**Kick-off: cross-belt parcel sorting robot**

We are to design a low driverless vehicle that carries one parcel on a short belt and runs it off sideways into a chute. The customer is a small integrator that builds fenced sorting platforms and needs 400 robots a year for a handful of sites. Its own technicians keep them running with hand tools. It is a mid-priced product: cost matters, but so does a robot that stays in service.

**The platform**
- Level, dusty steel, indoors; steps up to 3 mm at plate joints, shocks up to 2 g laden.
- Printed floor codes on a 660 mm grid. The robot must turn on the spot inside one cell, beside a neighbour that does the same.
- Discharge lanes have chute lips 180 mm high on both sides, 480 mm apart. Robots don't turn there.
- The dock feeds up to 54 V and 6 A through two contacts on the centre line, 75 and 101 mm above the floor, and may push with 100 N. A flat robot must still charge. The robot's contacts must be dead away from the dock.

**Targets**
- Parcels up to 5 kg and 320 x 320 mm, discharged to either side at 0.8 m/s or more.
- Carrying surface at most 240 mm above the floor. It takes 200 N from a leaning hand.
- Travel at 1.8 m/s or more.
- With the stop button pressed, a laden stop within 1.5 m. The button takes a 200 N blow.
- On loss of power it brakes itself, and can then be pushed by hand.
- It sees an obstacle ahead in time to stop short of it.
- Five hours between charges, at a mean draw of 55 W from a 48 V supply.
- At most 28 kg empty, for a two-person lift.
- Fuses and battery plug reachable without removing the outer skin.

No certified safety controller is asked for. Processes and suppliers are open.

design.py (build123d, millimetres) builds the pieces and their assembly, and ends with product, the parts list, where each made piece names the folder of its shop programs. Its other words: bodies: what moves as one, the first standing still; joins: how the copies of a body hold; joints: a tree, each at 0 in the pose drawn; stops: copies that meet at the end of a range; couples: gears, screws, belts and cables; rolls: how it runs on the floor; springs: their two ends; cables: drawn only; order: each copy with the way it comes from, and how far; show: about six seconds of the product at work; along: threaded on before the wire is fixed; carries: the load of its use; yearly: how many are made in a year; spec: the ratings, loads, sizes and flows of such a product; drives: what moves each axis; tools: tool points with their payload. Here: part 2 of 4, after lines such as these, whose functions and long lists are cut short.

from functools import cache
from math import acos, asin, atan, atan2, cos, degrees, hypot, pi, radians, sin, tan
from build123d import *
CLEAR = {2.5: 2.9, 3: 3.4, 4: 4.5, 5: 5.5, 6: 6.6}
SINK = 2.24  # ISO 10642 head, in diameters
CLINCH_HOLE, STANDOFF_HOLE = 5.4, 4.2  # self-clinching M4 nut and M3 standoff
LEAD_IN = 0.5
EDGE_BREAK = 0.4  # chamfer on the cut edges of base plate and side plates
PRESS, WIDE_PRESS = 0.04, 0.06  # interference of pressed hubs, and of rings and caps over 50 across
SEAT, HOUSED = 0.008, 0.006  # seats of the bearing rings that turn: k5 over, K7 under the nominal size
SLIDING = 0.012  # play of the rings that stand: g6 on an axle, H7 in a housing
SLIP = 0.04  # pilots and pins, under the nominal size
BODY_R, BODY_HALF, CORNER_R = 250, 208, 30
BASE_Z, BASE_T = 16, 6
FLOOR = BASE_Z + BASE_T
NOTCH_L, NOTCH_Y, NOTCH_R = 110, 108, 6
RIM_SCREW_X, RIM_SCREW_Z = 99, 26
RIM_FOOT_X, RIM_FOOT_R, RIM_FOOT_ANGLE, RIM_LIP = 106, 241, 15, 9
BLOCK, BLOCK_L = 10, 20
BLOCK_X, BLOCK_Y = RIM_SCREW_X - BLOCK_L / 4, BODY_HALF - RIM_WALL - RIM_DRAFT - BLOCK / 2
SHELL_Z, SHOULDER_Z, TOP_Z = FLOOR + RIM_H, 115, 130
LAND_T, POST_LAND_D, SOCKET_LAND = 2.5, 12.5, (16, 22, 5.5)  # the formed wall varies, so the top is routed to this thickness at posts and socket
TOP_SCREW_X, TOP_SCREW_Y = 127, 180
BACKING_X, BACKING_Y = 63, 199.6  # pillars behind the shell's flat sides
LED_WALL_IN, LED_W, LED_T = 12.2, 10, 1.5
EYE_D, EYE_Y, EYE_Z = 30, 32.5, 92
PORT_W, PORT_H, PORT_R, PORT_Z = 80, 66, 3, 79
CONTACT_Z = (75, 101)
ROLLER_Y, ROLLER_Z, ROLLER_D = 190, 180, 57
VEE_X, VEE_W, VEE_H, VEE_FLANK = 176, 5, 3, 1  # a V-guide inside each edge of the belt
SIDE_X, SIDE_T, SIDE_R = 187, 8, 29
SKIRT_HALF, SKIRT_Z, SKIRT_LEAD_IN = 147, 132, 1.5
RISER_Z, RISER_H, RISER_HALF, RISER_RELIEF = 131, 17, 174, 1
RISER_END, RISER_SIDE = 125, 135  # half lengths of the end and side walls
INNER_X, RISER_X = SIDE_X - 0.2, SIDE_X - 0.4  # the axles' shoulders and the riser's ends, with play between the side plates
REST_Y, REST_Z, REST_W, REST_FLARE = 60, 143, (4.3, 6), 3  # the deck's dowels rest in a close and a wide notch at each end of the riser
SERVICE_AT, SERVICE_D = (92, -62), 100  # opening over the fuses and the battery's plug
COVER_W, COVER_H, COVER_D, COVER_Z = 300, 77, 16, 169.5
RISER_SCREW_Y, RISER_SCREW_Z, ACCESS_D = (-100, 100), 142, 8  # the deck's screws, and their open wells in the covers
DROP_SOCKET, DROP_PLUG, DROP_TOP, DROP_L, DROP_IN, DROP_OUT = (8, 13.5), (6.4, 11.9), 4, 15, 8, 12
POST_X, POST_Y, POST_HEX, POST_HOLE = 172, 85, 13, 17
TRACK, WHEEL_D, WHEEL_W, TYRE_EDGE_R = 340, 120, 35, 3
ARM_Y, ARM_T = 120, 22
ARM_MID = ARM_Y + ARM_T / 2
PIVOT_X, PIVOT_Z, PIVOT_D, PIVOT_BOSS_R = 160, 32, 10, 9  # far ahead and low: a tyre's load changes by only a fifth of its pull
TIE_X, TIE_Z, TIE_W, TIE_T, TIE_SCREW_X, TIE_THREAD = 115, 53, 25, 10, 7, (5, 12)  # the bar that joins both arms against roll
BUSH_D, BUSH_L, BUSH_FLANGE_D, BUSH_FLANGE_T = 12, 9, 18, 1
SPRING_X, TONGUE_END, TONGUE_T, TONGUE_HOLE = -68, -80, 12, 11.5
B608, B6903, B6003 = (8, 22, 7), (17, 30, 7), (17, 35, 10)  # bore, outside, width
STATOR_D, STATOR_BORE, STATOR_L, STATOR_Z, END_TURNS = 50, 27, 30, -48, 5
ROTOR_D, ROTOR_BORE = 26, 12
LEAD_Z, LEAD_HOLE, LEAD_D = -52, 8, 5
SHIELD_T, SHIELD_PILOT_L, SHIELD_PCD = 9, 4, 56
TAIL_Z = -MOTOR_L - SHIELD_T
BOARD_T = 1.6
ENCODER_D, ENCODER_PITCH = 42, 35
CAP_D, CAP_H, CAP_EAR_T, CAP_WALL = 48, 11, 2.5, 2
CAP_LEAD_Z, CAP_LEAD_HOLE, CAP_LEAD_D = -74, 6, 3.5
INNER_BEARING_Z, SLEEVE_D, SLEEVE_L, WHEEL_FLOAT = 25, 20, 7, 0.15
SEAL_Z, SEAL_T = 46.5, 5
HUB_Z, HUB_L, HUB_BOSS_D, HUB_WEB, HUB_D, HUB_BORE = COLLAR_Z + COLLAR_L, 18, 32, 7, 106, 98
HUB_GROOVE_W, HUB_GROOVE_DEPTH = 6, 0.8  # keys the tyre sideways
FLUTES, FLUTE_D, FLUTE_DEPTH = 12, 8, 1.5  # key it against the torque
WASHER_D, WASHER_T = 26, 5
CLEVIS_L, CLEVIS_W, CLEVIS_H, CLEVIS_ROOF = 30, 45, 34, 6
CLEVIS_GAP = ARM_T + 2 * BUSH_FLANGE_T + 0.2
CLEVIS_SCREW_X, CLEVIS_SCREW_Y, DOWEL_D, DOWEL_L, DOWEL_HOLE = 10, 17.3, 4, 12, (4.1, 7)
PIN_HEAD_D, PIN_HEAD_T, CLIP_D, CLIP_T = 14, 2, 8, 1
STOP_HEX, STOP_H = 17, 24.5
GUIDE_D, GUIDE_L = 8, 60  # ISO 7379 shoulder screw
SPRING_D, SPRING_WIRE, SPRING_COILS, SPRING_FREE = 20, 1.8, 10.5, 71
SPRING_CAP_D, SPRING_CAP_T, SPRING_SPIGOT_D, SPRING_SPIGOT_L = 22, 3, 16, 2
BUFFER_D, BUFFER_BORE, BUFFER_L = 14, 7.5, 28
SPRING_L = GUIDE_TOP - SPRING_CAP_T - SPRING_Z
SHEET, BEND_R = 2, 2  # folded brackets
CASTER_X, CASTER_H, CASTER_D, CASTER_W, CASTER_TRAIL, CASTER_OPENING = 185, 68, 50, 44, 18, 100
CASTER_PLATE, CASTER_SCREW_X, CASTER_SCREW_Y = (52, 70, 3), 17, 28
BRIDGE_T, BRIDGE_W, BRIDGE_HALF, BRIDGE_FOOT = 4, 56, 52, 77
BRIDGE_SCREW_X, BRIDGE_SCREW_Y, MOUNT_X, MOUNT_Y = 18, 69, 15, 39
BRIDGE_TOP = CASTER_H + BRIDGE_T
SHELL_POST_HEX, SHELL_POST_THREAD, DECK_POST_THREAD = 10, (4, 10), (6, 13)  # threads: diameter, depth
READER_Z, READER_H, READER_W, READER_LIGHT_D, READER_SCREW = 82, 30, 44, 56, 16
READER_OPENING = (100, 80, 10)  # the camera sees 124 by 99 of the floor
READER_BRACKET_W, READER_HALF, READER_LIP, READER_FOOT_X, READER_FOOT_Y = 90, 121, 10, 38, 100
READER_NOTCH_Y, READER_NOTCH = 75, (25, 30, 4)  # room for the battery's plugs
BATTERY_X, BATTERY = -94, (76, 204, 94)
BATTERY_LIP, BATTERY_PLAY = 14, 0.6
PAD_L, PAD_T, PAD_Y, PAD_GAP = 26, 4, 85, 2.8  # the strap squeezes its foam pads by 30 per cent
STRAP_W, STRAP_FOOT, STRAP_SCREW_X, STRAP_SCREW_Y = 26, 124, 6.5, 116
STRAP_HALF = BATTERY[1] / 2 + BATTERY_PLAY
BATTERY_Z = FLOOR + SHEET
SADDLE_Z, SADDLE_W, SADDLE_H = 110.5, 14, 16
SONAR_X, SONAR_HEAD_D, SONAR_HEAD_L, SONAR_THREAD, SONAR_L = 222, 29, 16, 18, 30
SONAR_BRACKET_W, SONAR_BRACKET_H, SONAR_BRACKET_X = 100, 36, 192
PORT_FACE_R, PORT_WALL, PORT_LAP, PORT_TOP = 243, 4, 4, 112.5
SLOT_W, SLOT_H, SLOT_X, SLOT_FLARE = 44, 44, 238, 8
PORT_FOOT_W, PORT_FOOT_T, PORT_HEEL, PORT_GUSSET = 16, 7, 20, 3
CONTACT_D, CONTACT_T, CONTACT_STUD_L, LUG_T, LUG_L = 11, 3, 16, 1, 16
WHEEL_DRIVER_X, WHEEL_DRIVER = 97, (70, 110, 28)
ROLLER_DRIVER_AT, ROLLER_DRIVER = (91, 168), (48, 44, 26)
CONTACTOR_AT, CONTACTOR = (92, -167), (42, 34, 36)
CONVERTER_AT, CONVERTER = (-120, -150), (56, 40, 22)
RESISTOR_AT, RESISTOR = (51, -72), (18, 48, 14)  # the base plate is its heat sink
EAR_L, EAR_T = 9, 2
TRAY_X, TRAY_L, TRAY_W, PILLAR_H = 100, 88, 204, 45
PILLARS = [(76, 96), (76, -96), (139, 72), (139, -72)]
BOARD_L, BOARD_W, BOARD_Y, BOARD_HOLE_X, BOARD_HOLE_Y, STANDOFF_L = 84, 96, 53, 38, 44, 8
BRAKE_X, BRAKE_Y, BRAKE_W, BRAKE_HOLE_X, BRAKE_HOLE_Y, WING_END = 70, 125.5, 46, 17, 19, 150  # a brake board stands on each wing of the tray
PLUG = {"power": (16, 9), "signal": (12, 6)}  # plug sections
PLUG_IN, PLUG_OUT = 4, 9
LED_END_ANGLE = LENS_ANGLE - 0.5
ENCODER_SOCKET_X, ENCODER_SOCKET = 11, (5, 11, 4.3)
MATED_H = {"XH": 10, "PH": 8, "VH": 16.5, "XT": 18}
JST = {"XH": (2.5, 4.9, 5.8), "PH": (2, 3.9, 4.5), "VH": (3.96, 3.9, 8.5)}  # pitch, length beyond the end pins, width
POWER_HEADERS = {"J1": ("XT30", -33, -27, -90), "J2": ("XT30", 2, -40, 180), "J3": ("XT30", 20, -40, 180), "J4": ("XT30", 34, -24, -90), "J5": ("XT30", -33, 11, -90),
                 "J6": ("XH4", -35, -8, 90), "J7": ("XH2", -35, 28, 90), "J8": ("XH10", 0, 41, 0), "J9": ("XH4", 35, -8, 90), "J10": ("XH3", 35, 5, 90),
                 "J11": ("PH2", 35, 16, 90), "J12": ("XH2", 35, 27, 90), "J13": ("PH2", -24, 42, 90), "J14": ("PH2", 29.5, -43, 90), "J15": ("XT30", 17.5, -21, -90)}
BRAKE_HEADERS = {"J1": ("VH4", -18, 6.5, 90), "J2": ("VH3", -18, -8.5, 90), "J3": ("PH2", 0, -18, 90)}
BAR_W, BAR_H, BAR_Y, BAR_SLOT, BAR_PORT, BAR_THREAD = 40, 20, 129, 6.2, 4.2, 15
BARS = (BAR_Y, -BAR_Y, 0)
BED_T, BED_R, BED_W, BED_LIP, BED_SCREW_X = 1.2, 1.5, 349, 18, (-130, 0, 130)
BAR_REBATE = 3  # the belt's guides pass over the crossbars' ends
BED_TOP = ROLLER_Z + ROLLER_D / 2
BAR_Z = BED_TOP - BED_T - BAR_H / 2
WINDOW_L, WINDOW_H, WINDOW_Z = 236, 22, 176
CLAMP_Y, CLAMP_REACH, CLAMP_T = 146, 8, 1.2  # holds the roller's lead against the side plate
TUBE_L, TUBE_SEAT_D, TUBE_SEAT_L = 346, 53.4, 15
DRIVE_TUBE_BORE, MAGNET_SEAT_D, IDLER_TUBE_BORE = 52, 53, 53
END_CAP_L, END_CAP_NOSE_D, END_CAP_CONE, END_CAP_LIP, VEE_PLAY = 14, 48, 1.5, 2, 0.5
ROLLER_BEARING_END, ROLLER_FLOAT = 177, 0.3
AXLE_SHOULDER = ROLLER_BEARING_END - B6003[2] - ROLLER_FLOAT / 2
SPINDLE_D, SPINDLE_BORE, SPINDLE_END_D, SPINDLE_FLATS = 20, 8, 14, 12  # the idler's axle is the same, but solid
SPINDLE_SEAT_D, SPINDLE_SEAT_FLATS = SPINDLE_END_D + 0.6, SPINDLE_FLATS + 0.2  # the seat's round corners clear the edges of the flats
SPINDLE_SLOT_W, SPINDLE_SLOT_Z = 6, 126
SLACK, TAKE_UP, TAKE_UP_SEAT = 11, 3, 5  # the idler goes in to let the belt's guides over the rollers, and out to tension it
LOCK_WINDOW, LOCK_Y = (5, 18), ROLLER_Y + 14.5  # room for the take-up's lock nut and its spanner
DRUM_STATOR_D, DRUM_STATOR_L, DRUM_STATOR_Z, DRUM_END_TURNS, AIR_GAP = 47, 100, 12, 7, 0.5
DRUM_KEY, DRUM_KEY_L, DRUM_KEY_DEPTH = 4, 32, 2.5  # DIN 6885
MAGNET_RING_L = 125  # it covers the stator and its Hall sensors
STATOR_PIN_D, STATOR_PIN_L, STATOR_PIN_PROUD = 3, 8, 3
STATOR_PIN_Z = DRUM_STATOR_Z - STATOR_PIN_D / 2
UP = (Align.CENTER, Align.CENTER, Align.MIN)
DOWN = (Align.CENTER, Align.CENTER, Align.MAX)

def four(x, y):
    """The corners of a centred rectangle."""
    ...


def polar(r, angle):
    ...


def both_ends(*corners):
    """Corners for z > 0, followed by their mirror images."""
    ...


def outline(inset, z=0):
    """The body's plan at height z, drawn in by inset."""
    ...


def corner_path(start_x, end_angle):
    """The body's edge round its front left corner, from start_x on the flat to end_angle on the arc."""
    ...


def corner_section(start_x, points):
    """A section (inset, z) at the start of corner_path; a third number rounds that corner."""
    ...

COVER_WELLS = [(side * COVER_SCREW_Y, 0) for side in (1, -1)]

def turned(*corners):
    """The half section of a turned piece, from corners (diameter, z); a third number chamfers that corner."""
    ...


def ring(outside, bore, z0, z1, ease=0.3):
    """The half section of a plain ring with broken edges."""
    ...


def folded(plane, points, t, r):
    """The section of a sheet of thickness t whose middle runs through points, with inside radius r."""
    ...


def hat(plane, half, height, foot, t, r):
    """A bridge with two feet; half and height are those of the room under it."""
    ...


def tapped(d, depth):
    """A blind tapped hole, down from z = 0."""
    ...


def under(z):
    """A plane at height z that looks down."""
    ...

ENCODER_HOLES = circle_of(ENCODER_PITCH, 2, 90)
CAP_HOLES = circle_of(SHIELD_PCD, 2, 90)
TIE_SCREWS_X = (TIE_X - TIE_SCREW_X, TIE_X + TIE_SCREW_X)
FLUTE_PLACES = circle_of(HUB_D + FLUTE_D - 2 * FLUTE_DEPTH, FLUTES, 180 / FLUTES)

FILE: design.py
def make_tyre(stock=0):
    """It fills the hub's groove and flutes; stock is what is cast on the tread's diameter for truing."""
    half, groove, root = WHEEL_W / 2, HUB_GROOVE_W / 2, HUB_D - 2 * HUB_GROOVE_DEPTH
    edge = WHEEL_D + stock - 0.5
    with BuildPart() as tyre:
        with Locations(*FLUTE_PLACES):
            Cylinder(FLUTE_D / 2, half, align=UP)
        Cylinder(HUB_D / 2 + 1, WHEEL_W, mode=Mode.INTERSECT)
        revolve(turned((HUB_D, -half), (edge, -half), (WHEEL_D + stock, 0), (edge, half), (HUB_D, half), (HUB_D, groove), (root, groove), (root, -groove),
                       (HUB_D, -groove)), Axis.Z)
        fillet([e for e in tyre.edges().filter_by(GeomType.CIRCLE) if abs(e.radius - edge / 2) < 0.01], TYRE_EDGE_R)
    return tyre.part


def make_wheel_washer():
    with BuildPart() as washer:
        revolve(turned((CLEAR[6], 0), (WASHER_D, 0), (WASHER_D, WASHER_T, 1), (6 * SINK, WASHER_T), (CLEAR[6], WASHER_T - (6 * SINK - CLEAR[6]) / 2)), Axis.Z)
    return washer.part


def make_encoder_board():
    with BuildPart() as board:
        with BuildSketch():
            Circle(ENCODER_D / 2)
            with Locations(*ENCODER_HOLES):
                Circle(2.7 / 2, mode=Mode.SUBTRACT)
        extrude(amount=BOARD_T)
    return board.part


def make_encoder_cap():
    """Open at z = 0, where its two ears lie on the end shield; its slit goes over the plugged lead."""
    bore, lead_z = CAP_D - 2 * CAP_WALL, CAP_LEAD_Z - TAIL_Z
    with BuildPart() as cap:
        with BuildSketch():
            SlotCenterToCenter(SHIELD_PCD - 2, 9, rotation=90)
            Circle(CAP_D / 2 - 1, mode=Mode.SUBTRACT)
            with Locations(*CAP_HOLES):
                Circle(CLEAR[3] / 2, mode=Mode.SUBTRACT)
        extrude(amount=-CAP_EAR_T)
        revolve(turned((bore, 0), (CAP_D, 0), (CAP_D, -CAP_H, 1), (0, -CAP_H), (0, CAP_WALL - CAP_H), (bore, CAP_WALL - CAP_H)), Axis.Z)
        with BuildSketch(Plane.YZ):
            Rectangle(CAP_LEAD_D - 0.3, -2 * lead_z)
            with Locations((0, lead_z)):
                Circle(CAP_LEAD_HOLE / 2)
        extrude(amount=CAP_D, mode=Mode.SUBTRACT)
    return cap.part


# ---------------------------------------------------------------- suspension

CLEVIS_SCREWS = four(CLEVIS_SCREW_X, CLEVIS_SCREW_Y)[::2]
CLEVIS_DOWELS = four(CLEVIS_SCREW_X, CLEVIS_SCREW_Y)[1::2]
TIE_SCREW_AT = [(x, side * ARM_MID) for side in (1, -1) for x in TIE_SCREWS_X]


def make_clevis():
    """It straddles the arm's boss and stands on its two ears."""
    with BuildPart() as clevis:
        Box(CLEVIS_L, CLEVIS_W, CLEVIS_H, align=UP)
        Box(CLEVIS_L, CLEVIS_GAP, CLEVIS_H - CLEVIS_ROOF, align=UP, mode=Mode.SUBTRACT)
        chamfer([e for e in clevis.edges().group_by(Axis.Z)[0].filter_by(Axis.X) if abs(e.center().Y) < CLEVIS_GAP / 2 + 1], 1)
        with Locations((0, 0, PIVOT_Z - FLOOR)):
            Cylinder(PIVOT_D / 2, CLEVIS_W, rotation=(90, 0, 0), mode=Mode.SUBTRACT)
        with Locations(*CLEVIS_SCREWS):
            Hole(CLEAR[4] / 2)
        with Locations(*CLEVIS_DOWELS), Locations(under(0)):
            CounterSinkHole(DOWEL_HOLE[0] / 2, DOWEL_HOLE[0] / 2 + LEAD_IN, DOWEL_HOLE[1], counter_sink_angle=90)
    return clevis.part


def make_tie_bar():
    """Both arms rise and fall together, so the body cannot roll on its springs."""
    with BuildPart() as tie:
        with Locations((TIE_X, 0)):
            Box(TIE_W, 2 * (ARM_Y + ARM_T), TIE_T, align=UP)
        with Locations(*TIE_SCREW_AT):
            Hole(CLEAR[5] / 2)
    return tie.part


def make_pivot_pin():
    """Its origin is under the head."""
    d, groove = PIVOT_D - SLIP, -CLEVIS_W - 0.1
    far = groove - CLIP_T - 0.05
    with BuildPart() as pin:
        revolve(turned((0, PIN_HEAD_T), (PIN_HEAD_D, PIN_HEAD_T), (PIN_HEAD_D, 0), (d, 0), (d, groove), (CLIP_D, groove), (CLIP_D, far), (d, far),
                       (d, far - 2.35, LEAD_IN), (0, far - 2.35)), Axis.Z)
    return pin.part


def hexagon_bar(across, length):
    """A length of hexagon bar with chamfered ends; a spanner holds it while its screws are done up."""
    with BuildPart() as rod:
        extrude(hex_socket(across, 0), length)
        revolve(turned((0, 0), (across + 4, 0, 2 + LEAD_IN), (across + 4, length, 2 + LEAD_IN), (0, length)), Axis.Z, mode=Mode.INTERSECT)
    return rod.part


def make_stop_post():
    with BuildPart() as post:
        add(hexagon_bar(STOP_HEX, STOP_H))
        Hole(6 / 2)
    return post.part


def make_spring():
    with BuildPart() as spring:
        Cylinder(SPRING_D / 2, SPRING_L, align=UP)
        Cylinder(SPRING_D / 2 - SPRING_WIRE, SPRING_L, align=UP, mode=Mode.SUBTRACT)
    return spring.part


def make_spring_cap():
    """Its origin is on the face that the spring bears on."""
    bore = GUIDE_D + 0.2
    with BuildPart() as cap:
        revolve(turned((bore, -SPRING_SPIGOT_L), (SPRING_SPIGOT_D, -SPRING_SPIGOT_L, LEAD_IN), (SPRING_SPIGOT_D, 0), (SPRING_CAP_D, 0), (SPRING_CAP_D, SPRING_CAP_T),
                       (bore, SPRING_CAP_T)), Axis.Z)
    return cap.part


def make_buffer():
    with BuildPart() as buffer:
        Cylinder(BUFFER_D / 2, BUFFER_L, align=UP)
        Cylinder(BUFFER_BORE / 2, BUFFER_L, align=UP, mode=Mode.SUBTRACT)
    return buffer.part


# ---------------------------------------------------------------- chassis

def ears(size):
    """The screw holes in the two ears of a boxed unit, which stand out along x."""
    return [(side * (size[0] / 2 + EAR_L / 2), 0) for side in (1, -1)]


def shifted(at, points):
    return [(at[0] + x, at[1] + y) for x, y in points]


SIDES = (1, -1)  # left, right; front, rear
WHEEL_DRIVER_EARS = [(x, side * (WHEEL_DRIVER[1] / 2 + EAR_L / 2)) for x in (-12, 12) for side in SIDES]
RESISTOR_EARS = [(0, side * (RESISTOR[1] + EAR_L) / 2) for side in SIDES]
CLEVIS_SCREW_AT = [p for side in SIDES for p in shifted((PIVOT_X, side * ARM_MID), CLEVIS_SCREWS)]
DOWEL_AT = [p for side in SIDES for p in shifted((PIVOT_X, side * ARM_MID), CLEVIS_DOWELS)]
STOP_AT = [(SPRING_X, side * ARM_MID) for side in SIDES]
BRIDGE_SCREW_AT = [p for end in SIDES for p in shifted((end * CASTER_X, 0), four(BRIDGE_SCREW_X, BRIDGE_SCREW_Y))]
READER_FOOT_AT = four(READER_FOOT_X, READER_FOOT_Y)
STRAP_SCREW_AT = shifted((BATTERY_X, 0), four(STRAP_SCREW_X, STRAP_SCREW_Y))
UNIT_SCREW_AT = (shifted((WHEEL_DRIVER_X, 0), WHEEL_DRIVER_EARS) + shifted(ROLLER_DRIVER_AT, ears(ROLLER_DRIVER))
                 + shifted(CONTACTOR_AT, ears(CONTACTOR)) + shifted(CONVERTER_AT, ears(CONVERTER)) + shifted(RESISTOR_AT, RESISTOR_EARS))
RIM_FOOT_AT = four(*polar(RIM_FOOT_R, RIM_FOOT_ANGLE))
BLOCK_SCREW_AT = four(BLOCK_X - BLOCK_L / 4, BLOCK_Y)
PILLAR_AT = PILLARS + four(BACKING_X, BACKING_Y)
BASE_TAPPED = {3: UNIT_SCREW_AT + RIM_FOOT_AT, 4: CLEVIS_SCREW_AT + BRIDGE_SCREW_AT + READER_FOOT_AT + STRAP_SCREW_AT + PILLAR_AT + BLOCK_SCREW_AT}
BASE_SUNK = {4: four(TOP_SCREW_X, TOP_SCREW_Y), 6: STOP_AT + four(POST_X, POST_Y)}


def base_outline():
    with BuildSketch() as plate:
        add(outline(0))
        with Locations(*[(0, side * BODY_HALF) for side in SIDES]):
            RectangleRounded(NOTCH_L, 2 * (BODY_HALF - NOTCH_Y), NOTCH_R, mode=Mode.SUBTRACT)
        RectangleRounded(*READER_OPENING, mode=Mode.SUBTRACT)
        with Locations(*[(end * CASTER_X, 0) for end in SIDES]):
            Circle(CASTER_OPENING / 2, mode=Mode.SUBTRACT)
    return plate.sketch


def make_base_plate():
    with BuildPart() as plate:
        extrude(base_outline(), BASE_T)
        chamfer(plate.faces().filter_by(Plane.XY).edges(), EDGE_BREAK)
        for d, places in BASE_TAPPED.items():
            with Locations(*places):
                Hole(d / 2)
        for d, places in BASE_SUNK.items():
            with Locations(*[Plane((x, y, 0), z_dir=(0, 0, -1)) for x, y in places]):
                CounterSinkHole(CLEAR[d] / 2, SINK * d / 2, counter_sink_angle=90)
        with Locations(*DOWEL_AT):
            Hole((DOWEL_D - PRESS / 2) / 2)
    return plate.part


def post(across, length, thread, depth):
    with BuildPart() as rod:
        add(hexagon_bar(across, length))
        with Locations(Plane.XY.offset(length), under(0)):
            add(tapped(thread, depth), mode=Mode.SUBTRACT)
    return rod.part


def make_deck_post():
    return post(POST_HEX, RISER_Z - FLOOR, *DECK_POST_THREAD)


def make_shell_post():
    return post(SHELL_POST_HEX, TOP_Z - LAND_T - FLOOR, *SHELL_POST_THREAD)


def make_rim_block():
    with BuildPart() as block:
        Box(BLOCK_L, BLOCK, BLOCK, align=UP)
        with Locations((-BLOCK_L / 4, 0, BLOCK)):
            Hole(CLEAR[4] / 2)
        with Locations((BLOCK_L / 4, 0, RIM_SCREW_Z - FLOOR)):
            Cylinder(3 / 2, BLOCK, rotation=(90, 0, 0), mode=Mode.SUBTRACT)
    return block.part


MOUNT_HOLES = [(MOUNT_X, side * MOUNT_Y) for side in SIDES]


def make_caster_bridge():
    with BuildPart() as bridge:
        extrude(hat(Plane.YZ, BRIDGE_HALF, CASTER_H - FLOOR, BRIDGE_FOOT, BRIDGE_T, BRIDGE_T), BRIDGE_W / 2, both=True)
        with Locations(*four(BRIDGE_SCREW_X, BRIDGE_SCREW_Y)):
            Hole(CLEAR[4] / 2)
        with Locations(*four(CASTER_SCREW_X, CASTER_SCREW_Y), *MOUNT_HOLES):
            Hole(4 / 2)
    return bridge.part


def make_reader_bracket():
    """A shelf across both motors: the code reader hangs under it, and the looms lie on it inside its lips."""
    lip, (depth, width, r) = READER_HALF + SHEET / 2, READER_NOTCH
    with BuildPart() as bracket:
        extrude(folded(Plane.YZ, [(-lip, READER_LIP), (-lip, SHEET / 2), (lip, SHEET / 2), (lip, READER_LIP)], SHEET, BEND_R), READER_BRACKET_W / 2, both=True)
        with BuildSketch():
            with Locations(*[(-READER_BRACKET_W / 2, side * READER_NOTCH_Y) for side in SIDES]):
                RectangleRounded(2 * depth, width, r)
        extrude(amount=SHEET, mode=Mode.SUBTRACT)
        with Locations(*READER_FOOT_AT):
            Hole(CLEAR[4] / 2)
        with Locations(*four(READER_SCREW, READER_SCREW)):
            Hole(CLEAR[3] / 2)
    return bracket.part


def make_battery_tray():
    lip = BATTERY[0] / 2 + BATTERY_PLAY + SHEET / 2
    with BuildPart() as tray:
        extrude(folded(Plane.XZ, [(-lip, BATTERY_LIP), (-lip, SHEET / 2), (lip, SHEET / 2), (lip, BATTERY_LIP)], SHEET, BEND_R), BATTERY[1] / 2, both=True)
        with BuildSketch():
            RectangleRounded(STRAP_W, 2 * STRAP_FOOT, 3)
        extrude(amount=SHEET)
        with Locations(*four(STRAP_SCREW_X, STRAP_SCREW_Y)):
            Hole(CLEAR[4] / 2)
    return tray.part


def make_battery_strap():
    with BuildPart() as strap:
        extrude(hat(Plane.YZ, STRAP_HALF, BATTERY[2] + PAD_GAP, STRAP_FOOT, SHEET, BEND_R), STRAP_W / 2, both=True)
        with Locations(*four(STRAP_SCREW_X, STRAP_SCREW_Y)):
            Hole(CLEAR[4] / 2)
    return strap.part


def make_battery_pad():
    with BuildPart() as pad:
        with BuildSketch():
            RectangleRounded(STRAP_W - 2, PAD_L, 2)
        extrude(amount=PAD_T)
    return pad.part


BOARD_HOLES = four(BOARD_HOLE_X, BOARD_HOLE_Y)
BRAKE_HOLES = four(BRAKE_HOLE_X, BRAKE_HOLE_Y)
STANDOFF_AT = [p for side in SIDES for p in shifted((0, side * BOARD_Y), BOARD_HOLES) + shifted((BRAKE_X - TRAY_X, side * BRAKE_Y), BRAKE_HOLES)]


def make_board_tray():
    with BuildPart() as tray:
        with BuildSketch() as plan:
            Rectangle(TRAY_L + 4, TRAY_W + 2)
            with Locations(*[(BRAKE_X - TRAY_X, side * (WING_END + PILLARS[0][1]) / 2) for side in SIDES]):
                Rectangle(BRAKE_W, WING_END - PILLARS[0][1])
            fillet(plan.vertices(), 3)
            with Locations(*STANDOFF_AT):
                Circle(STANDOFF_HOLE / 2, mode=Mode.SUBTRACT)
            with Locations(*shifted((-TRAY_X, 0), PILLARS)):
                Circle(CLEAR[4] / 2, mode=Mode.SUBTRACT)
        extrude(amount=SHEET)
    return tray.part


def bare_board(length=BOARD_L, width=BOARD_W, holes=BOARD_HOLES):
    with BuildPart() as blank:
        with BuildSketch():
            RectangleRounded(length, width, 3)
            with Locations(*holes):
                Circle(3.2 / 2, mode=Mode.SUBTRACT)
        extrude(amount=BOARD_T)
    return blank.part


def make_controller_board():
    return bare_board()


def make_power_board():
    with BuildPart() as board:
        add(bare_board())
        with Locations(*[Location((x, y), turn) for kind, x, y, turn in POWER_HEADERS.values() if kind == "XT30"]), GridLocations(5, 1, 2, 1):
            Hole(1.8 / 2)
    return board.part


def make_brake_board():
    with BuildPart() as board:
        add(bare_board(BRAKE_W, BRAKE_W, BRAKE_HOLES))
        for kind, x, y, turn in (header for header in BRAKE_HEADERS.values() if "VH" in header[0]):
            with Locations(Location((x, y), turn)), GridLocations(JST["VH"][0], 1, int(kind[2:]), 1):
                Hole(1.7 / 2)
    return board.part


def make_sonar_bracket():
    """Its origin is on the bridge, over the caster's swivel."""
    wall = SONAR_X - CASTER_X - SHEET / 2
    with BuildPart() as bracket:
        extrude(folded(Plane.XZ, [(SONAR_BRACKET_X - CASTER_X, SHEET / 2), (wall, SHEET / 2), (wall, SONAR_BRACKET_H)], SHEET, BEND_R), SONAR_BRACKET_W / 2, both=True)
        with Locations(*MOUNT_HOLES):
            Hole(CLEAR[4] / 2)
        with Locations(*four(CASTER_SCREW_X, CASTER_SCREW_Y)):  # room for the tips of the caster's screws
            Hole(CLEAR[5] / 2)
        with Locations(*[(wall, side * EYE_Y, EYE_Z - BRIDGE_TOP) for side in SIDES]):
            Cylinder(SONAR_THREAD / 2 + 0.2, SHEET, rotation=(0, 90, 0), mode=Mode.SUBTRACT)
    return bracket.part


def make_charging_block():
    """The black face behind the rear window, with a flared recess that leads the dock's blade in. Its origin is on the bridge, over the swivel."""
    low, high, half = PORT_Z - PORT_H / 2 - PORT_LAP - BRIDGE_TOP, PORT_TOP - BRIDGE_TOP, PORT_W / 2 + 2 * PORT_LAP
    slot_x, slot_z, face = SLOT_X - CASTER_X, sum(CONTACT_Z) / 2 - BRIDGE_TOP, PORT_FACE_R - CASTER_X
    with BuildPart() as block:
        with BuildSketch(Plane.XY.offset(low)):
            with Locations((-CASTER_X, 0)):
                Circle(PORT_FACE_R)
                Circle(PORT_FACE_R - PORT_WALL, mode=Mode.SUBTRACT)
            Rectangle(2 * face, 2 * half, align=(Align.MIN, Align.CENTER), mode=Mode.INTERSECT)
        extrude(amount=high - low)
        with BuildSketch(Plane.YZ.offset(slot_x - PORT_WALL)):
            with Locations((0, slot_z)):
                RectangleRounded(SLOT_W + 2 * SLOT_FLARE, SLOT_H + 4, 5)
        extrude(amount=face - slot_x + PORT_WALL - 3)
        for x, width in ((slot_x, SLOT_W), (face, SLOT_W + 2 * SLOT_FLARE)):
            with BuildSketch(Plane.YZ.offset(x)):
                with Locations((0, slot_z)):
                    RectangleRounded(width, SLOT_H, 3)
        loft(mode=Mode.SUBTRACT)
        with Locations(*[(slot_x, 0, z - BRIDGE_TOP) for z in CONTACT_Z]):
            Cylinder(5.2 / 2, 4 * PORT_WALL, rotation=(0, 90, 0), mode=Mode.SUBTRACT)
        heel, toe = MOUNT_X - PORT_HEEL, face - 5.5
        with BuildSketch():  # feet
            with Locations(*[(heel, side * (half - PORT_FOOT_W / 2)) for side in SIDES]):
                Rectangle(toe - heel, PORT_FOOT_W, align=(Align.MIN, Align.CENTER))
        extrude(amount=PORT_FOOT_T)
        with BuildSketch(*[Plane.XZ.offset(side * (half - PORT_GUSSET / 2)) for side in SIDES]):  # gussets
            Polygon((heel, PORT_FOOT_T), (toe, PORT_FOOT_T), (toe, high - 2), (heel, PORT_FOOT_T + 3), align=None)
        extrude(amount=PORT_GUSSET / 2, both=True)
        with Locations(*MOUNT_HOLES):
            Hole(CLEAR[4] / 2)
    return block.part

def make_charging_contact():
    """Its origin is under the head."""
    with BuildPart() as contact:
        revolve(turned((0, CONTACT_T), (CONTACT_D, CONTACT_T, 1), (CONTACT_D, 0), (5, 0), (5, -1), (3.8, -1), (3.8, -3), (5, -3), (5, -CONTACT_STUD_L, LEAD_IN),
                       (0, -CONTACT_STUD_L)), Axis.Z)
    return contact.part


# ---------------------------------------------------------------- deck

RISER_NUTS = [(end, y) for end in SIDES for y in RISER_SCREW_Y]
SIDE_DOWELS = [(side * REST_Y, REST_Z - ROLLER_Z) for side in SIDES]


def make_riser():
    """A pan with eight low walls; the side plates rest on its ends by their dowels, and are screwed to them."""
    quarter = [(RISER_X, RISER_END), (RISER_SIDE, RISER_HALF)]
    front = [(x, -y) for x, y in quarter[::-1]] + quarter
    bend = SHEET + BEND_R
    with BuildPart() as riser:
        with BuildSketch() as floor:
            Polygon(*front, *[(-x, -y) for x, y in front], align=None)
            offset(amount=-bend, kind=Kind.INTERSECTION)
        extrude(amount=SHEET)
        for edge in floor.sketch.edges():
            way = edge.tangent_at(0)
            out = Vector(way.Y, -way.X) if Vector(way.Y, -way.X).dot(edge.center()) > 0 else Vector(-way.Y, way.X)
            across = Plane(edge.center(), x_dir=out, z_dir=out.cross(Vector(0, 0, 1)))
            wall = [(-1, SHEET / 2), (bend - SHEET / 2, SHEET / 2), (bend - SHEET / 2, RISER_H)]
            extrude(folded(across, wall, SHEET, BEND_R), edge.length / 2 - RISER_RELIEF, both=True)
        with Locations(*four(POST_X, POST_Y)):
            Hole(CLEAR[6] / 2)
        with Locations(*[(0, y, RISER_SCREW_Z - RISER_Z) for y in RISER_SCREW_Y]):
            Cylinder(CLINCH_HOLE / 2, 3 * SIDE_X, rotation=(0, 90, 0), mode=Mode.SUBTRACT)
        rest, seat = REST_Z - RISER_Z, REST_Z - RISER_Z - DOWEL_D / 2
        with BuildSketch(Plane.YZ):
            for side, width in zip(SIDES, REST_W):
                flank = [(width / 2, seat), (width / 2, rest + 1), (width / 2 + REST_FLARE, RISER_H)]
                with Locations((side * REST_Y, 0)):
                    Polygon(*flank, *[(-y, z) for y, z in flank[::-1]], align=None)
        extrude(amount=SIDE_X, both=True, mode=Mode.SUBTRACT)
        with Locations(SERVICE_AT):
            Hole(SERVICE_D / 2)
    return riser.part


BAR_PORTS = [y + u * BAR_W / 4 for y in BARS for u in SIDES]
SIDE_CLEAR = {5: [(y, BAR_Z - ROLLER_Z) for y in BAR_PORTS], 4: [(y, RISER_SCREW_Z - ROLLER_Z) for y in RISER_SCREW_Y]}
SIDE_TAPPED = shifted((0, COVER_Z - ROLLER_Z), COVER_WELLS) + [(CLAMP_Y, -CLAMP_REACH)]


def side_outline():
    with BuildSketch() as plate:
        SlotCenterToCenter(2 * ROLLER_Y, 2 * SIDE_R)
        Rectangle(2 * SKIRT_HALF, ROLLER_Z - SKIRT_Z, align=(Align.CENTER, Align.MAX))
        fillet(plate.vertices().group_by(Axis.Y)[0], 3)
        with Locations((0, WINDOW_Z - ROLLER_Z)):
            SlotOverall(WINDOW_L, WINDOW_H, mode=Mode.SUBTRACT)
        with Locations((-ROLLER_Y - SIDE_R, 0)):  # takes the head of the take-up screw
            Rectangle(2 * TAKE_UP_SEAT, 8, mode=Mode.SUBTRACT)
        fillet(plate.vertices().group_by(Axis.X)[0], 1)
    return plate.sketch


def side_seats():
    """The hole for the flats of the motor's spindle, and the slot for the idler's axle and its lock nut."""
    with BuildSketch() as seats:
        with Locations((ROLLER_Y, 0)):
            Circle(SPINDLE_SEAT_D / 2)
            Rectangle(2 * SPINDLE_END_D, SPINDLE_SEAT_FLATS, mode=Mode.INTERSECT)
        fillet(seats.vertices().filter_by(lambda v: abs(v.Y) > 1), 2.4)
        with Locations(((SLACK - TAKE_UP) / 2 - ROLLER_Y, 0)):
            RectangleRounded(SPINDLE_END_D + SLACK + TAKE_UP, SPINDLE_FLATS + 0.1, 3.5)
        with Locations((-LOCK_Y, 0)):
            RectangleRounded(*LOCK_WINDOW, 2.4, align=(Align.MIN, Align.CENTER))
            Rectangle(LOCK_Y - ROLLER_Y, SPINDLE_FLATS + 0.1, align=(Align.MIN, Align.CENTER))
    return seats.sketch


def make_side_plate():
    """Its x lies across the robot, through both rollers' axes."""
    with BuildPart() as plate:
        extrude(side_outline(), SIDE_T)
        extrude(side_seats(), SIDE_T, mode=Mode.SUBTRACT)
        chamfer(plate.faces().filter_by(Plane.XY).edges(), EDGE_BREAK)
        for d, places in SIDE_CLEAR.items():
            with Locations(*places):
                Hole(CLEAR[d] / 2)
        with Locations(*SIDE_TAPPED):
            Hole(3 / 2)
        with Locations(*SIDE_DOWELS):
            Hole((DOWEL_D - PRESS / 2) / 2)
        with BuildSketch(Plane.YZ):  # the skirt's lead-in over the riser
            with Locations(*[(SKIRT_Z - ROLLER_Z, z) for z in (0, SIDE_T)]):
                RegularPolygon(SKIRT_LEAD_IN, 4)
        extrude(amount=SKIRT_HALF, both=True, mode=Mode.SUBTRACT)
        with BuildSketch(Plane.YZ.offset(-ROLLER_Y)):
            with Locations((0, SIDE_T / 2)):
                Circle(CLEAR[4] / 2)
        extrude(amount=-SIDE_R, mode=Mode.SUBTRACT)
    return plate.part


def bar_section():
    """Slot profile 20 x 40, slot 6."""
    lip, mouth = 1.8, BAR_SLOT / 2
    slot = [(-mouth, 1), (-mouth, -lip), (-5.5, -lip), (-5.5, -3.3), (-2.7, -6.1), (2.7, -6.1), (5.5, -3.3), (5.5, -lip), (mouth, -lip), (mouth, 1)]
    with BuildSketch() as section:
        RectangleRounded(BAR_W, BAR_H, BED_R)
        with Locations(*[Location((u * BAR_W / 4, v * BAR_H / 2), 90 - 90 * v) for u in SIDES for v in SIDES],
                       *[Location((u * BAR_W / 2, 0), -90 * u) for u in SIDES]):
            Polygon(*slot, align=None, mode=Mode.SUBTRACT)
        waist = [(6.1, -2.7), (6.1, 2.7), (2.7, 6.1), (2.7, 8.2)]
        Polygon(*waist, *[(-x, y) for x, y in waist[:0:-1]], *[(-x, -y) for x, y in waist[1:]], *[(x, -y) for x, y in waist[:1:-1]], align=None, mode=Mode.SUBTRACT)
        with Locations(*[(u * BAR_W / 4, 0) for u in SIDES]):
            Circle(BAR_PORT / 2, mode=Mode.SUBTRACT)
    return section.sketch


def make_crossbar():
    with BuildPart() as bar:
        extrude(bar_section(), SIDE_X, both=True)
        with Locations(Plane.XY.offset(SIDE_X), under(-SIDE_X)), Locations(*[(u * BAR_W / 4, 0) for u in SIDES]):
            Cylinder(5 / 2, BAR_THREAD, align=DOWN, mode=Mode.SUBTRACT)
        with Locations(*[(0, BAR_H / 2, end * SIDE_X) for end in SIDES]):
            Box(BAR_W, 2 * BAR_REBATE, 2 * SIDE_X - BED_W, mode=Mode.SUBTRACT)
    return bar.part


def make_slider_bed():
    """Its origin is on the face that the belt slides on."""
    lip = BAR_Y + BAR_W / 2 + BED_T / 2
    with BuildPart() as bed:
        extrude(folded(Plane.YZ, [(-lip, -BED_LIP), (-lip, -BED_T / 2), (lip, -BED_T / 2), (lip, -BED_LIP)], BED_T, BED_R), BED_W / 2, both=True)
        with Locations(*[(x, 0, BAR_Z - BED_TOP) for x in BED_SCREW_X]):
            Cylinder(CLEAR[4] / 2, 3 * lip, rotation=(90, 0, 0), mode=Mode.SUBTRACT)
    return bed.part


def tube_end(bore):
    """The seat for a cap, as corners of a tube's half section."""
    end, seat = TUBE_L / 2, TUBE_L / 2 - TUBE_SEAT_L
    return [(ROLLER_D, end), (TUBE_SEAT_D, end, LEAD_IN), (TUBE_SEAT_D, seat), (bore, seat - 1)]


def make_roller_tube():
    """Bored from the front to a shoulder, on which the magnet ring stops."""
    rear = [(d, -z, *ease) for d, z, *ease in tube_end(DRIVE_TUBE_BORE)[::-1]]
    with BuildPart() as tube:
        revolve(turned(*tube_end(MAGNET_SEAT_D), (MAGNET_SEAT_D, DRUM_STATOR_Z), (DRIVE_TUBE_BORE, DRUM_STATOR_Z), *rear), Axis.Z)
    return tube.part


def make_idler_tube():
    """Of steel like the driven tube, so that the two sides of the deck load the tyres more evenly."""
    with BuildPart() as tube:
        revolve(turned(*both_ends(*tube_end(IDLER_TUBE_BORE))), Axis.Z)
    return tube.part


def make_roller_cap():
    """Plugs either roller's tube and holds its bearing; the belt's guide runs against its cone. Its origin is on the tube's end."""
    lip, flange, seat = ROLLER_BEARING_END - TUBE_L / 2, VEE_X - VEE_PLAY - TUBE_L / 2, B6003[1] - HOUSED
    with BuildPart() as cap:
        revolve(turned((seat, -END_CAP_L, LEAD_IN), (TUBE_SEAT_D + PRESS, -END_CAP_L, 0.8), (TUBE_SEAT_D + PRESS, 0), (ROLLER_D, 0), (ROLLER_D, flange),
                       (END_CAP_NOSE_D, flange + END_CAP_CONE), (END_CAP_NOSE_D, lip + END_CAP_LIP, LEAD_IN), (B6003[1] - 4, lip + END_CAP_LIP), (B6003[1] - 4, lip),
                       (seat, lip)), Axis.Z)
    return cap.part


def axle_section(bore):
    """The half section of either roller's axle. The bearings slide on it, with end play between its shoulders."""
    seat, end = B6003[0] - SLIDING, SIDE_X + SIDE_T
    return turned(*both_ends((SPINDLE_D, AXLE_SHOULDER), (seat, AXLE_SHOULDER), (seat, ROLLER_BEARING_END + 1), (B6003[0] - 0.5, ROLLER_BEARING_END + 2),
                             (B6003[0] - 0.5, INNER_X), (SPINDLE_END_D, INNER_X), (SPINDLE_END_D, end, LEAD_IN), (bore, end)))


def flats():
    """Where the flats at the two ends of a roller's axle are cut."""
    with BuildSketch(Plane.YZ) as cuts:
        with Locations(*four(SPINDLE_FLATS / 2 + 5, INNER_X + 10)):
            Rectangle(10, 20)
    return cuts.sketch


def make_roller_spindle():
    """Hollow, and slit to its front end on the unloaded side: the motor's plugged lead is laid in, and the bearing goes over both."""
    with BuildPart() as spindle:
        revolve(axle_section(SPINDLE_BORE), Axis.Z)
        extrude(flats(), SPINDLE_D, both=True, mode=Mode.SUBTRACT)
        with BuildSketch(Plane.YZ):
            with Locations((0, SIDE_X)):
                SlotOverall(2 * (SIDE_X - SPINDLE_SLOT_Z), SPINDLE_SLOT_W, rotation=90)
        extrude(amount=-SPINDLE_D, mode=Mode.SUBTRACT)
        with BuildSketch(Plane.YZ.offset(DRUM_KEY_DEPTH - SPINDLE_D / 2)):
            with Locations((0, DRUM_STATOR_Z + DRUM_STATOR_L / 2)):
                SlotOverall(DRUM_KEY_L, DRUM_KEY, rotation=90)
        extrude(amount=-DRUM_KEY, mode=Mode.SUBTRACT)
        with Locations((0, 0, STATOR_PIN_Z)):  # for the pin on which the stator stops
            Cylinder((STATOR_PIN_D - PRESS / 2) / 2, SPINDLE_D, rotation=(-90, 0, 0), align=UP, mode=Mode.SUBTRACT)
    return spindle.part


def make_idler_axle():
    with BuildPart() as axle:
        revolve(axle_section(0), Axis.Z)
        extrude(flats(), SPINDLE_D, both=True, mode=Mode.SUBTRACT)
        with Locations(*[(0, 0, side * (SIDE_X + SIDE_T / 2)) for side in SIDES]):
            Cylinder(4 / 2, SPINDLE_D, rotation=(0, 90, 0), mode=Mode.SUBTRACT)
    return axle.part


# ---------------------------------------------------------------- standard parts

def hex_socket(across, z):
    with BuildSketch(Plane.XY.offset(z)) as socket:
        RegularPolygon(across / 2, 6, major_radius=False)
    return socket.sketch


def shank(d, length):
    return [(d, -length, 0.1 * d), (0, -length)]


@cache
def make_cap_screw(d, length):
    """ISO 4762"""
    head, key = {3: (5.5, 2.5), 4: (7, 3), 5: (8.5, 4)}[d]
    with BuildPart() as screw:
        revolve(turned((0, d), (head, d, 0.1 * d), (head, 0), (d, 0), *shank(d, length)), Axis.Z)
        extrude(hex_socket(key, d), -0.55 * d, mode=Mode.SUBTRACT)
    return screw.part


@cache
def make_button_screw(d, length):
    """ISO 7380"""
    head, key = {2.5: (4.7, 1.5), 3: (5.7, 2), 4: (7.6, 2.5), 6: (10.5, 4)}[d]
    high = 0.55 * d
    with BuildPart() as screw:
        with BuildSketch(Plane.XZ):
            with BuildLine():
                Polyline((0.22 * head, high), (0, high), (0, -length), (0.4 * d, -length), (d / 2, 0.1 * d - length), (d / 2, 0), (head / 2, 0), (head / 2, 0.15 * high))
                ThreePointArc((head / 2, 0.15 * high), (0.38 * head, 0.66 * high), (0.22 * head, high))
            make_face()
        revolve(axis=Axis.Z)
        extrude(hex_socket(key, high), -0.6 * high, mode=Mode.SUBTRACT)
    return screw.part


@cache
def make_sunk_screw(d, length):
    """ISO 10642"""
    with BuildPart() as screw:
        revolve(turned((0, 0), (SINK * d, 0), (d, (1 - SINK) * d / 2), *shank(d, length)), Axis.Z)
        extrude(hex_socket({4: 2.5, 5: 3, 6: 4}[d], 0), -0.44 * d, mode=Mode.SUBTRACT)
    return screw.part


def make_shoulder_screw():
    """ISO 7379"""
    with BuildPart() as screw:
        revolve(turned((0, 5.5), (13, 5.5, 0.5), (13, 0), (GUIDE_D, 0), (GUIDE_D, -GUIDE_L), (6, -GUIDE_L), *shank(6, GUIDE_L + 11)), Axis.Z)
        extrude(hex_socket(4, 5.5), -3.3, mode=Mode.SUBTRACT)
    return screw.part


@cache
def make_nut(d, across, high):
    with BuildPart() as nut:
        extrude(hex_socket(across, 0), high)
        Hole(d / 2)
    return nut.part


@cache
def make_dowel(d, length):
    """ISO 2338"""
    with BuildPart() as dowel:
        revolve(turned((0, 0), (d, 0, 0.1 * d), (d, length, 0.1 * d), (0, length)), Axis.Z)
    return dowel.part


@cache
def make_ring(outside, bore, length):
    with BuildPart() as tube:
        Cylinder(outside / 2, length, align=UP)
        Hole(bore / 2)
    return tube.part


def race_d(bearing):
    """Where a ball bearing's inner ring ends."""
    return bearing[0] + 0.32 * (bearing[1] - bearing[0])


@cache
def make_inner_ring(bearing):
    with BuildPart() as race:
        revolve(ring(race_d(bearing), bearing[0], 0, bearing[2]), Axis.Z)
    return race.part


@cache
def make_outer_ring(bearing):
    """With balls and seals, which lie a little below the faces."""
    bore, land, width = race_d(bearing) + 0.1, bearing[1] - 0.3 * (bearing[1] - bearing[0]), bearing[2]
    with BuildPart() as race:
        revolve(turned((bore, 0.3), (land, 0.3), (land, 0), (bearing[1], 0, 0.3), (bearing[1], width, 0.3), (land, width), (land, width - 0.3), (bore, width - 0.3)), Axis.Z)
    return race.part


def make_pivot_bush():
    """Its origin is under the flange."""
    bore = PIVOT_D + 0.02
    with BuildPart() as bush:
        revolve(turned((bore, BUSH_FLANGE_T), (BUSH_FLANGE_D, BUSH_FLANGE_T), (BUSH_FLANGE_D, 0), (BUSH_D + PRESS, 0), (BUSH_D + PRESS, BUSH_FLANGE_T - BUSH_L, 0.3),
                       (bore, BUSH_FLANGE_T - BUSH_L)), Axis.Z)
    return bush.part


def make_lip_seal():
    with BuildPart() as seal:
        revolve(turned((B6903[1] + 0.15, 0, 0.3), (B6903[1] + 0.15, SEAL_T), (SLEEVE_D + 1.5, SEAL_T), (SLEEVE_D - 0.1, 1.5), (SLEEVE_D - 0.1, 0.8), (SLEEVE_D + 2, 0.8),
                       (SLEEVE_D + 3, SEAL_T - 1.2), (B6903[1] - 2.4, SEAL_T - 1.2), (B6903[1] - 2.4, 0)), Axis.Z)
    return seal.part


@cache
def make_key(size, length):
    """DIN 6885 A; it lies along z and rises along x."""
    with BuildPart() as key:
        with BuildSketch(Plane.YZ):
            SlotOverall(length, size, rotation=90)
        extrude(amount=size)
    return key.part


def make_e_clip():
    """DIN 6799, open toward +x."""
    with BuildPart() as clip:
        with BuildSketch():
            Circle(CLIP_D)
            Circle(CLIP_D / 2, mode=Mode.SUBTRACT)
            Polygon((0, -3.3), (3, -3.3), (10, -4.5), (10, 4.5), (3, 3.3), (0, 3.3), align=None, mode=Mode.SUBTRACT)
        extrude(amount=CLIP_T)
    return clip.part


def make_clinch_nut():
    with BuildPart() as nut:
        revolve(turned((4, -0.9), (CLINCH_HOLE, -0.9), (CLINCH_HOLE, 0), (7.9, 0), (7.9, 2), (4, 2)), Axis.Z)
    return nut.part


def make_pillar(height):
    """Hexagon spacer M4, with a stud below."""
    with BuildPart() as pillar:
        extrude(hex_socket(7, 0), height)
        Cylinder(2, BASE_T, align=DOWN)
        with Locations((0, 0, height)):
            Hole(2, 9)
    return pillar.part


def make_slot_nut():
    """Slides in the profile's slot, where a spring ball keeps it; z = 0 is the profile's face."""
    with BuildPart() as nut:
        with BuildSketch(Plane.YZ):
            half = [(2.9, -0.6), (2.9, -1.8), (4.9, -1.8), (4.9, -3.4), (2.7, -5.6)]
            Polygon(*[(-y, z) for y, z in half], *half[::-1], align=None)
        extrude(amount=5, both=True)
        Hole(2)
    return nut.part


def make_lead_bush(hole, lead, length):
    """A split rubber bush, drawn shut, that grips a lead where it leaves a wall; z = 0 is under its collar."""
    with BuildPart() as bush:
        revolve(turned((lead, 1.5), (hole + 2, 1.5, 0.5), (hole + 2, 0), (hole + 0.3, 0), (hole + 0.3, -length, 0.5), (lead, -length)), Axis.Z)
    return bush.part


def make_service_plug():
    """A rubber blanking plug; z = 0 is the sheet's underside."""
    d = SERVICE_D
    with BuildPart() as plug:
        revolve(turned((0, SHEET + 1.5), (d + 8, SHEET + 1.5, 1), (d + 8, SHEET), (d, SHEET), (d, 0), (d + 1.4, 0), (d - 2, -3), (d - 6, -3), (d - 6, SHEET), (0, SHEET)), Axis.Z)
    return plug.part


def make_lead_clamp():
    """A half clamp; z = 0 is the plate's face, and the lead runs along x."""
    outer = LEAD_D / 2 + CLAMP_T
    with BuildPart() as clamp:
        with BuildSketch(Plane.YZ):
            with Locations((0, LEAD_D / 2)):
                Circle(outer)
            Rectangle(2 * outer, LEAD_D / 2, align=(Align.CENTER, Align.MIN))
            Rectangle(CLAMP_REACH + 4, CLAMP_T, align=(Align.MIN, Align.MIN))
            SlotCenterToCenter(LEAD_D, LEAD_D, rotation=90, mode=Mode.SUBTRACT)
            split(bisect_by=Plane.XZ, keep=Keep.BOTTOM)
        extrude(amount=4, both=True)
        with Locations((0, CLAMP_REACH)):
            Hole(CLEAR[3] / 2)
    return clamp.part


def make_deck_socket():
    """A panel socket with two snap-in ears; z = 0 is the panel's upper face."""
    (w, l), low = DROP_SOCKET, -LAND_T - 0.1
    with BuildPart() as body:
        with BuildSketch(Plane.XY.offset(DROP_TOP)):
            RectangleRounded(w, l, 1.5)
        extrude(amount=-DROP_L)
        Box(w + 1.5, l + 4, 0.8, align=UP)
        with BuildSketch(Plane.YZ):
            Polygon((l / 2, low), (l / 2, low - 3), (l / 2 + 0.7, low), align=None)
            mirror(about=Plane.YZ)
        extrude(amount=2, both=True)
        with Locations((0, 0, DROP_TOP)):
            Box(*(size - PRESS for size in DROP_PLUG), DROP_IN, align=DOWN, mode=Mode.SUBTRACT)
    return body.part


def make_deck_plug():
    """z = 0 is the face of its socket."""
    with BuildPart() as plug:
        with Locations((0, 0, -DROP_IN)):
            Box(*DROP_PLUG, DROP_IN + DROP_OUT, align=UP)
    return plug.part


# ---------------------------------------------------------------- bought units

def slots(inner, outer, tooth, count):
    """The slots between a stator's parallel teeth."""
    with BuildSketch() as gaps:
        Circle(outer)
        Circle(inner, mode=Mode.SUBTRACT)
        with PolarLocations(0, count, 180 / count):
            Rectangle(2 * outer, tooth, align=(Align.MIN, Align.CENTER), mode=Mode.SUBTRACT)
    return gaps.sketch


def core(outside, bore, length, gaps, face, keyway=0):
    """A stack of insulated electrical steel laminations. Its slots open on the diameter that faces the air gap."""
    with BuildPart() as stack:
        Cylinder(outside / 2, length, align=UP)
        Hole(bore / 2)
        extrude(gaps, length, mode=Mode.SUBTRACT)
        with PolarLocations(face / 2, len(gaps.faces())):
            Box(2 * SLOT_OPENING_DEPTH, SLOT_OPENING, length, align=UP, mode=Mode.SUBTRACT)
        if keyway:
            Box(keyway, DRUM_KEY, length, align=(Align.MAX, Align.CENTER, Align.MIN), mode=Mode.SUBTRACT)
    return stack.part


def winding(inner, outer, length, turns, gaps):
    with BuildPart() as copper:
        extrude(gaps, length)
        for z0, z1 in ((-turns, 0), (length, length + turns)):
            revolve(ring(2 * outer + 1, 2 * inner - 1, z0, z1, 0.45), Axis.Z)
    return copper.part


MOTOR_SLOTS, DRUM_SLOTS = (15, 22, 3.5, 12), (14, 21.5, 3, 12)
SLOT_OPENING, SLOT_OPENING_DEPTH = 2, 3  # between the tips of the teeth


def make_motor_core():
    return core(STATOR_D - 0.05, STATOR_BORE, STATOR_L, slots(*MOTOR_SLOTS), STATOR_BORE)


def make_motor_winding():
    return winding(*MOTOR_SLOTS[:2], STATOR_L, END_TURNS, slots(*MOTOR_SLOTS))


def make_drum_core():
    return core(DRUM_STATOR_D, SPINDLE_D + 0.05, DRUM_STATOR_L, slots(*DRUM_SLOTS), DRUM_STATOR_D, SPINDLE_D / 2 + DRUM_KEY - DRUM_KEY_DEPTH + 0.2)


def make_drum_winding():
    return winding(*DRUM_SLOTS[:2], DRUM_STATOR_L, DRUM_END_TURNS, slots(*DRUM_SLOTS))


def magnets(outside, bore, length, poles, face):
    """A ring with the joints between its poles on the diameter that faces the air gap."""
    with BuildPart() as rotor:
        with BuildSketch():
            Circle(outside / 2)
            Circle(bore / 2, mode=Mode.SUBTRACT)
            with PolarLocations(face / 2, poles):
                Rectangle(2, 1, mode=Mode.SUBTRACT)
        extrude(amount=length)
    return rotor.part


def make_motor_rotor():
    return magnets(ROTOR_D, ROTOR_BORE, STATOR_L, 10, ROTOR_D)


def make_magnet_ring():
    bore = DRUM_STATOR_D + 2 * AIR_GAP
    return magnets(MAGNET_SEAT_D - 0.1, bore, MAGNET_RING_L, 16, bore)


def make_hall_ring():
    """A collar on the spindle with three sensors, and a gap for the leads."""
    with BuildPart() as holder:
        revolve(turned((SPINDLE_D + 0.1, 0), (44, 0), (44, 1.6), (26, 1.6), (26, 5), (SPINDLE_D + 0.1, 5)), Axis.Z)
        with PolarLocations(20.5, 3, -30, 90):
            with Locations((0, 0, 1.6)):
                Box(1.5, 4, 3, align=UP)
        with Locations((-19, 0)):
            Box(11, 7, 10, mode=Mode.SUBTRACT)
    return holder.part


def make_caster_plate():
    """z = 0 is its upper face."""
    with BuildPart() as plate:
        with BuildSketch():
            RectangleRounded(*CASTER_PLATE[:2], 5)
            with Locations(*four(CASTER_SCREW_X, CASTER_SCREW_Y)):
                Circle(CLEAR[4] / 2, mode=Mode.SUBTRACT)
        extrude(amount=-CASTER_PLATE[2])
        Cylinder(17, 8, align=DOWN)
        with Locations((0, 0, -CASTER_PLATE[2])):
            Cylinder(6.05, 8, align=DOWN, mode=Mode.SUBTRACT)
    return plate.part


def make_caster_fork():
    """z = 0 is the floor."""
    head = CASTER_H - 8.05
    with BuildPart() as fork:
        revolve(turned((0, head - 6), (36, head - 6, 1), (36, head, 1), (12, head), (12, head + 5), (0, head + 5)), Axis.Z)
        with BuildSketch(Plane.XZ):
            Polygon((12, head - 6), (-17, head - 6), (-CASTER_TRAIL - 9, CASTER_D / 2), (-CASTER_TRAIL + 9, CASTER_D / 2 - 2), align=None)
            with Locations((-CASTER_TRAIL, CASTER_D / 2)):
                Circle(10)
                Circle(4.05, mode=Mode.SUBTRACT)
        extrude(amount=5.9, both=True)
    return fork.part


def make_caster_wheels():
    half = CASTER_W / 2
    with BuildPart() as wheels:
        revolve(turned(*both_ends((8, 6), (CASTER_D, 6, 2), (CASTER_D, half, 2), (38, half), (36, half - 2), (0, half - 2))), Axis.Z)
    return wheels.part


@cache
def make_plug(kind, less=0):
    """A keyed plug; z = 0 is the face of its socket, which is so much less in size."""
    w, h = (size - less for size in PLUG[kind])
    with BuildPart() as plug:
        with BuildSketch(Plane.XY.offset(-PLUG_IN)) as section:
            Rectangle(w, h)
            chamfer(section.vertices().group_by(Axis.X)[-1], h / 4)
        extrude(amount=PLUG_IN + PLUG_OUT)
    return plug.part


def socket(kind, at, way, across=(1, 0, 0)):
    return kind, Plane(at, x_dir=across, z_dir=way).location


# Each unit's place on the chassis and its sockets
UNITS = {
    "Wheel driver": (Pos(WHEEL_DRIVER_X, 0, FLOOR), {
        **{f"{name} {what}": socket(kind, (x, side * WHEEL_DRIVER[1] / 2, z), (0, side, 0))
           for name, side in (("left", 1), ("right", -1)) for what, kind, x, z in (("encoder", "signal", -24, 16), ("motor", "power", 0, 13))},
        "supply": socket("power", (23, -WHEEL_DRIVER[1] / 2, 13), (0, -1, 0)), "bus": socket("signal", (23, WHEEL_DRIVER[1] / 2, 16), (0, 1, 0))}),
    "Roller driver": (Pos(*ROLLER_DRIVER_AT, FLOOR), {
        what: socket(kind, (x, -8, ROLLER_DRIVER[2]), (0, 0, 1), (0, 1, 0)) for what, kind, x in (("bus", "signal", -16), ("supply", "power", -2), ("motor", "power", 14))}),
    "Contactor": (Pos(*CONTACTOR_AT, FLOOR), {
        what: socket(kind, (x, 0, CONTACTOR[2]), (0, 0, 1), (0, 1, 0)) for what, kind, x in (("poles", "power", -10), ("coil", "signal", 10))}),
    "Converter": (Pos(*CONVERTER_AT, FLOOR), {"lead": socket("signal", (-18, 0, CONVERTER[2]), (0, 0, 1), (0, 1, 0))}),
    "Braking resistor": (Pos(*RESISTOR_AT, FLOOR), {"lead": socket("power", (0, 14, RESISTOR[2]), (0, 0, 1), (0, 1, 0))}),
    "Battery": (Pos(BATTERY_X, 0, BATTERY_Z), {
        what: socket(kind, (BATTERY[0] / 2, y, 88), (1, 0, 0), (0, 1, 0)) for what, kind, y in (("supply", "power", -80), ("bus", "signal", 69))}),
    "Code reader": (Pos(0, 0, READER_Z), {"lead": socket("signal", (0, READER_W / 2, 20), (0, 1, 0))}),
}


def sockets_of(unit):
    return [place * make_plug(kind, PRESS) for kind, place in UNITS[unit][1].values()]


def boxed(unit, size, holes, ribs=0):
    """A unit in a case with screw ears, and cooling ribs on its lid."""
    with BuildPart() as case:
        with BuildSketch():
            RectangleRounded(*size[:2], 2)
        extrude(amount=size[2])
        with BuildSketch():
            with Locations(*holes):
                Rectangle(EAR_L, EAR_L)
                Circle(CLEAR[3] / 2, mode=Mode.SUBTRACT)
        extrude(amount=EAR_T)
        if ribs:
            with Locations((0, 0, size[2])), GridLocations(1, 6, 1, ribs):
                Box(size[0], 3.5, 5, align=DOWN, mode=Mode.SUBTRACT)
        add(sockets_of(unit), mode=Mode.SUBTRACT)
    return case.part


def make_battery():
    with BuildPart() as pack:
        Box(*BATTERY, align=UP)
        fillet(pack.edges(), 3)
        add(sockets_of("Battery"), mode=Mode.SUBTRACT)
    return pack.part


def make_code_reader():
    """Camera, lens and ring light; it looks down from z = 0."""
    with BuildPart() as reader:
        with BuildSketch(Plane.XY.offset(8)):
            RectangleRounded(READER_W, READER_W, 4)
        extrude(amount=READER_H - 8)
        revolve(turned((0, 8), (READER_LIGHT_D, 8), (READER_LIGHT_D, 0), (READER_LIGHT_D - 4, 0), (26, 5), (16, 5), (16, 0), (12, 0), (12, 1), (0, 1)), Axis.Z)
        with Locations(*[(x, y, READER_H) for x, y in four(READER_SCREW, READER_SCREW)]):
            Hole(3 / 2, 6)
        add(sockets_of("Code reader"), mode=Mode.SUBTRACT)
    return reader.part


@cache
def make_header(kind):
    """A board connector with its keyed plug in: an XT30, or a JST series with its number of ways."""
    series, height = kind[:2], MATED_H[kind[:2]]
    with BuildPart() as header:
        if series in JST:
            pitch, ends, width = JST[series]
            length = pitch * (int(kind[2:]) - 1) + ends
            Box(length, width, height - 3, align=UP)
            Box(length - 1.6, width - 1.6, height, align=UP)
        else:
            with BuildSketch() as section:
                Rectangle(10.2, 5.2)
                chamfer(section.vertices().group_by(Axis.X)[0], 1.5)
            extrude(amount=height)
    return header.part


def make_encoder_socket():
    """JST GH, six ways, with its plug in."""
    with BuildPart() as header:
        Box(*ENCODER_SOCKET, align=DOWN)
    return header.part


def make_saddle():
    """Self-adhesive cable saddle, slit so that the loom can be pressed in and out; it stands out along +y."""
    with BuildPart() as saddle:
        with BuildSketch(Plane.YZ):
            with Locations((SADDLE_W / 2 + 1.5, 0)):
                RectangleRounded(SADDLE_W + 3, SADDLE_H + 3, 1)
                Rectangle(SADDLE_W, SADDLE_H, mode=Mode.SUBTRACT)
                Rectangle(SADDLE_W, 1.2, align=(Align.MIN, Align.CENTER), mode=Mode.SUBTRACT)
        extrude(amount=5, both=True)
    return saddle.part


def make_ring_terminal():
    with BuildPart() as lug:
        with BuildSketch():
            Circle(4.75)
            Rectangle(LUG_L - 6, 4, align=(Align.MIN, Align.CENTER))
            Circle(2.65, mode=Mode.SUBTRACT)
        extrude(amount=LUG_T)
        with Locations((LUG_L - 4, 0, 2.2)):
            Cylinder(2.2, 8, rotation=(0, 90, 0))
    return lug.part


def make_led_strip():
    start, inset = RIM_FOOT_X + 3, LED_WALL_IN + 0.24
    with BuildPart() as strip:
        sweep(corner_section(start, [(inset, -LED_W / 2), (inset, LED_W / 2), (inset - LED_T, LED_W / 2), (inset - LED_T, -LED_W / 2)]),
              corner_path(start, LED_END_ANGLE))
    return strip.part
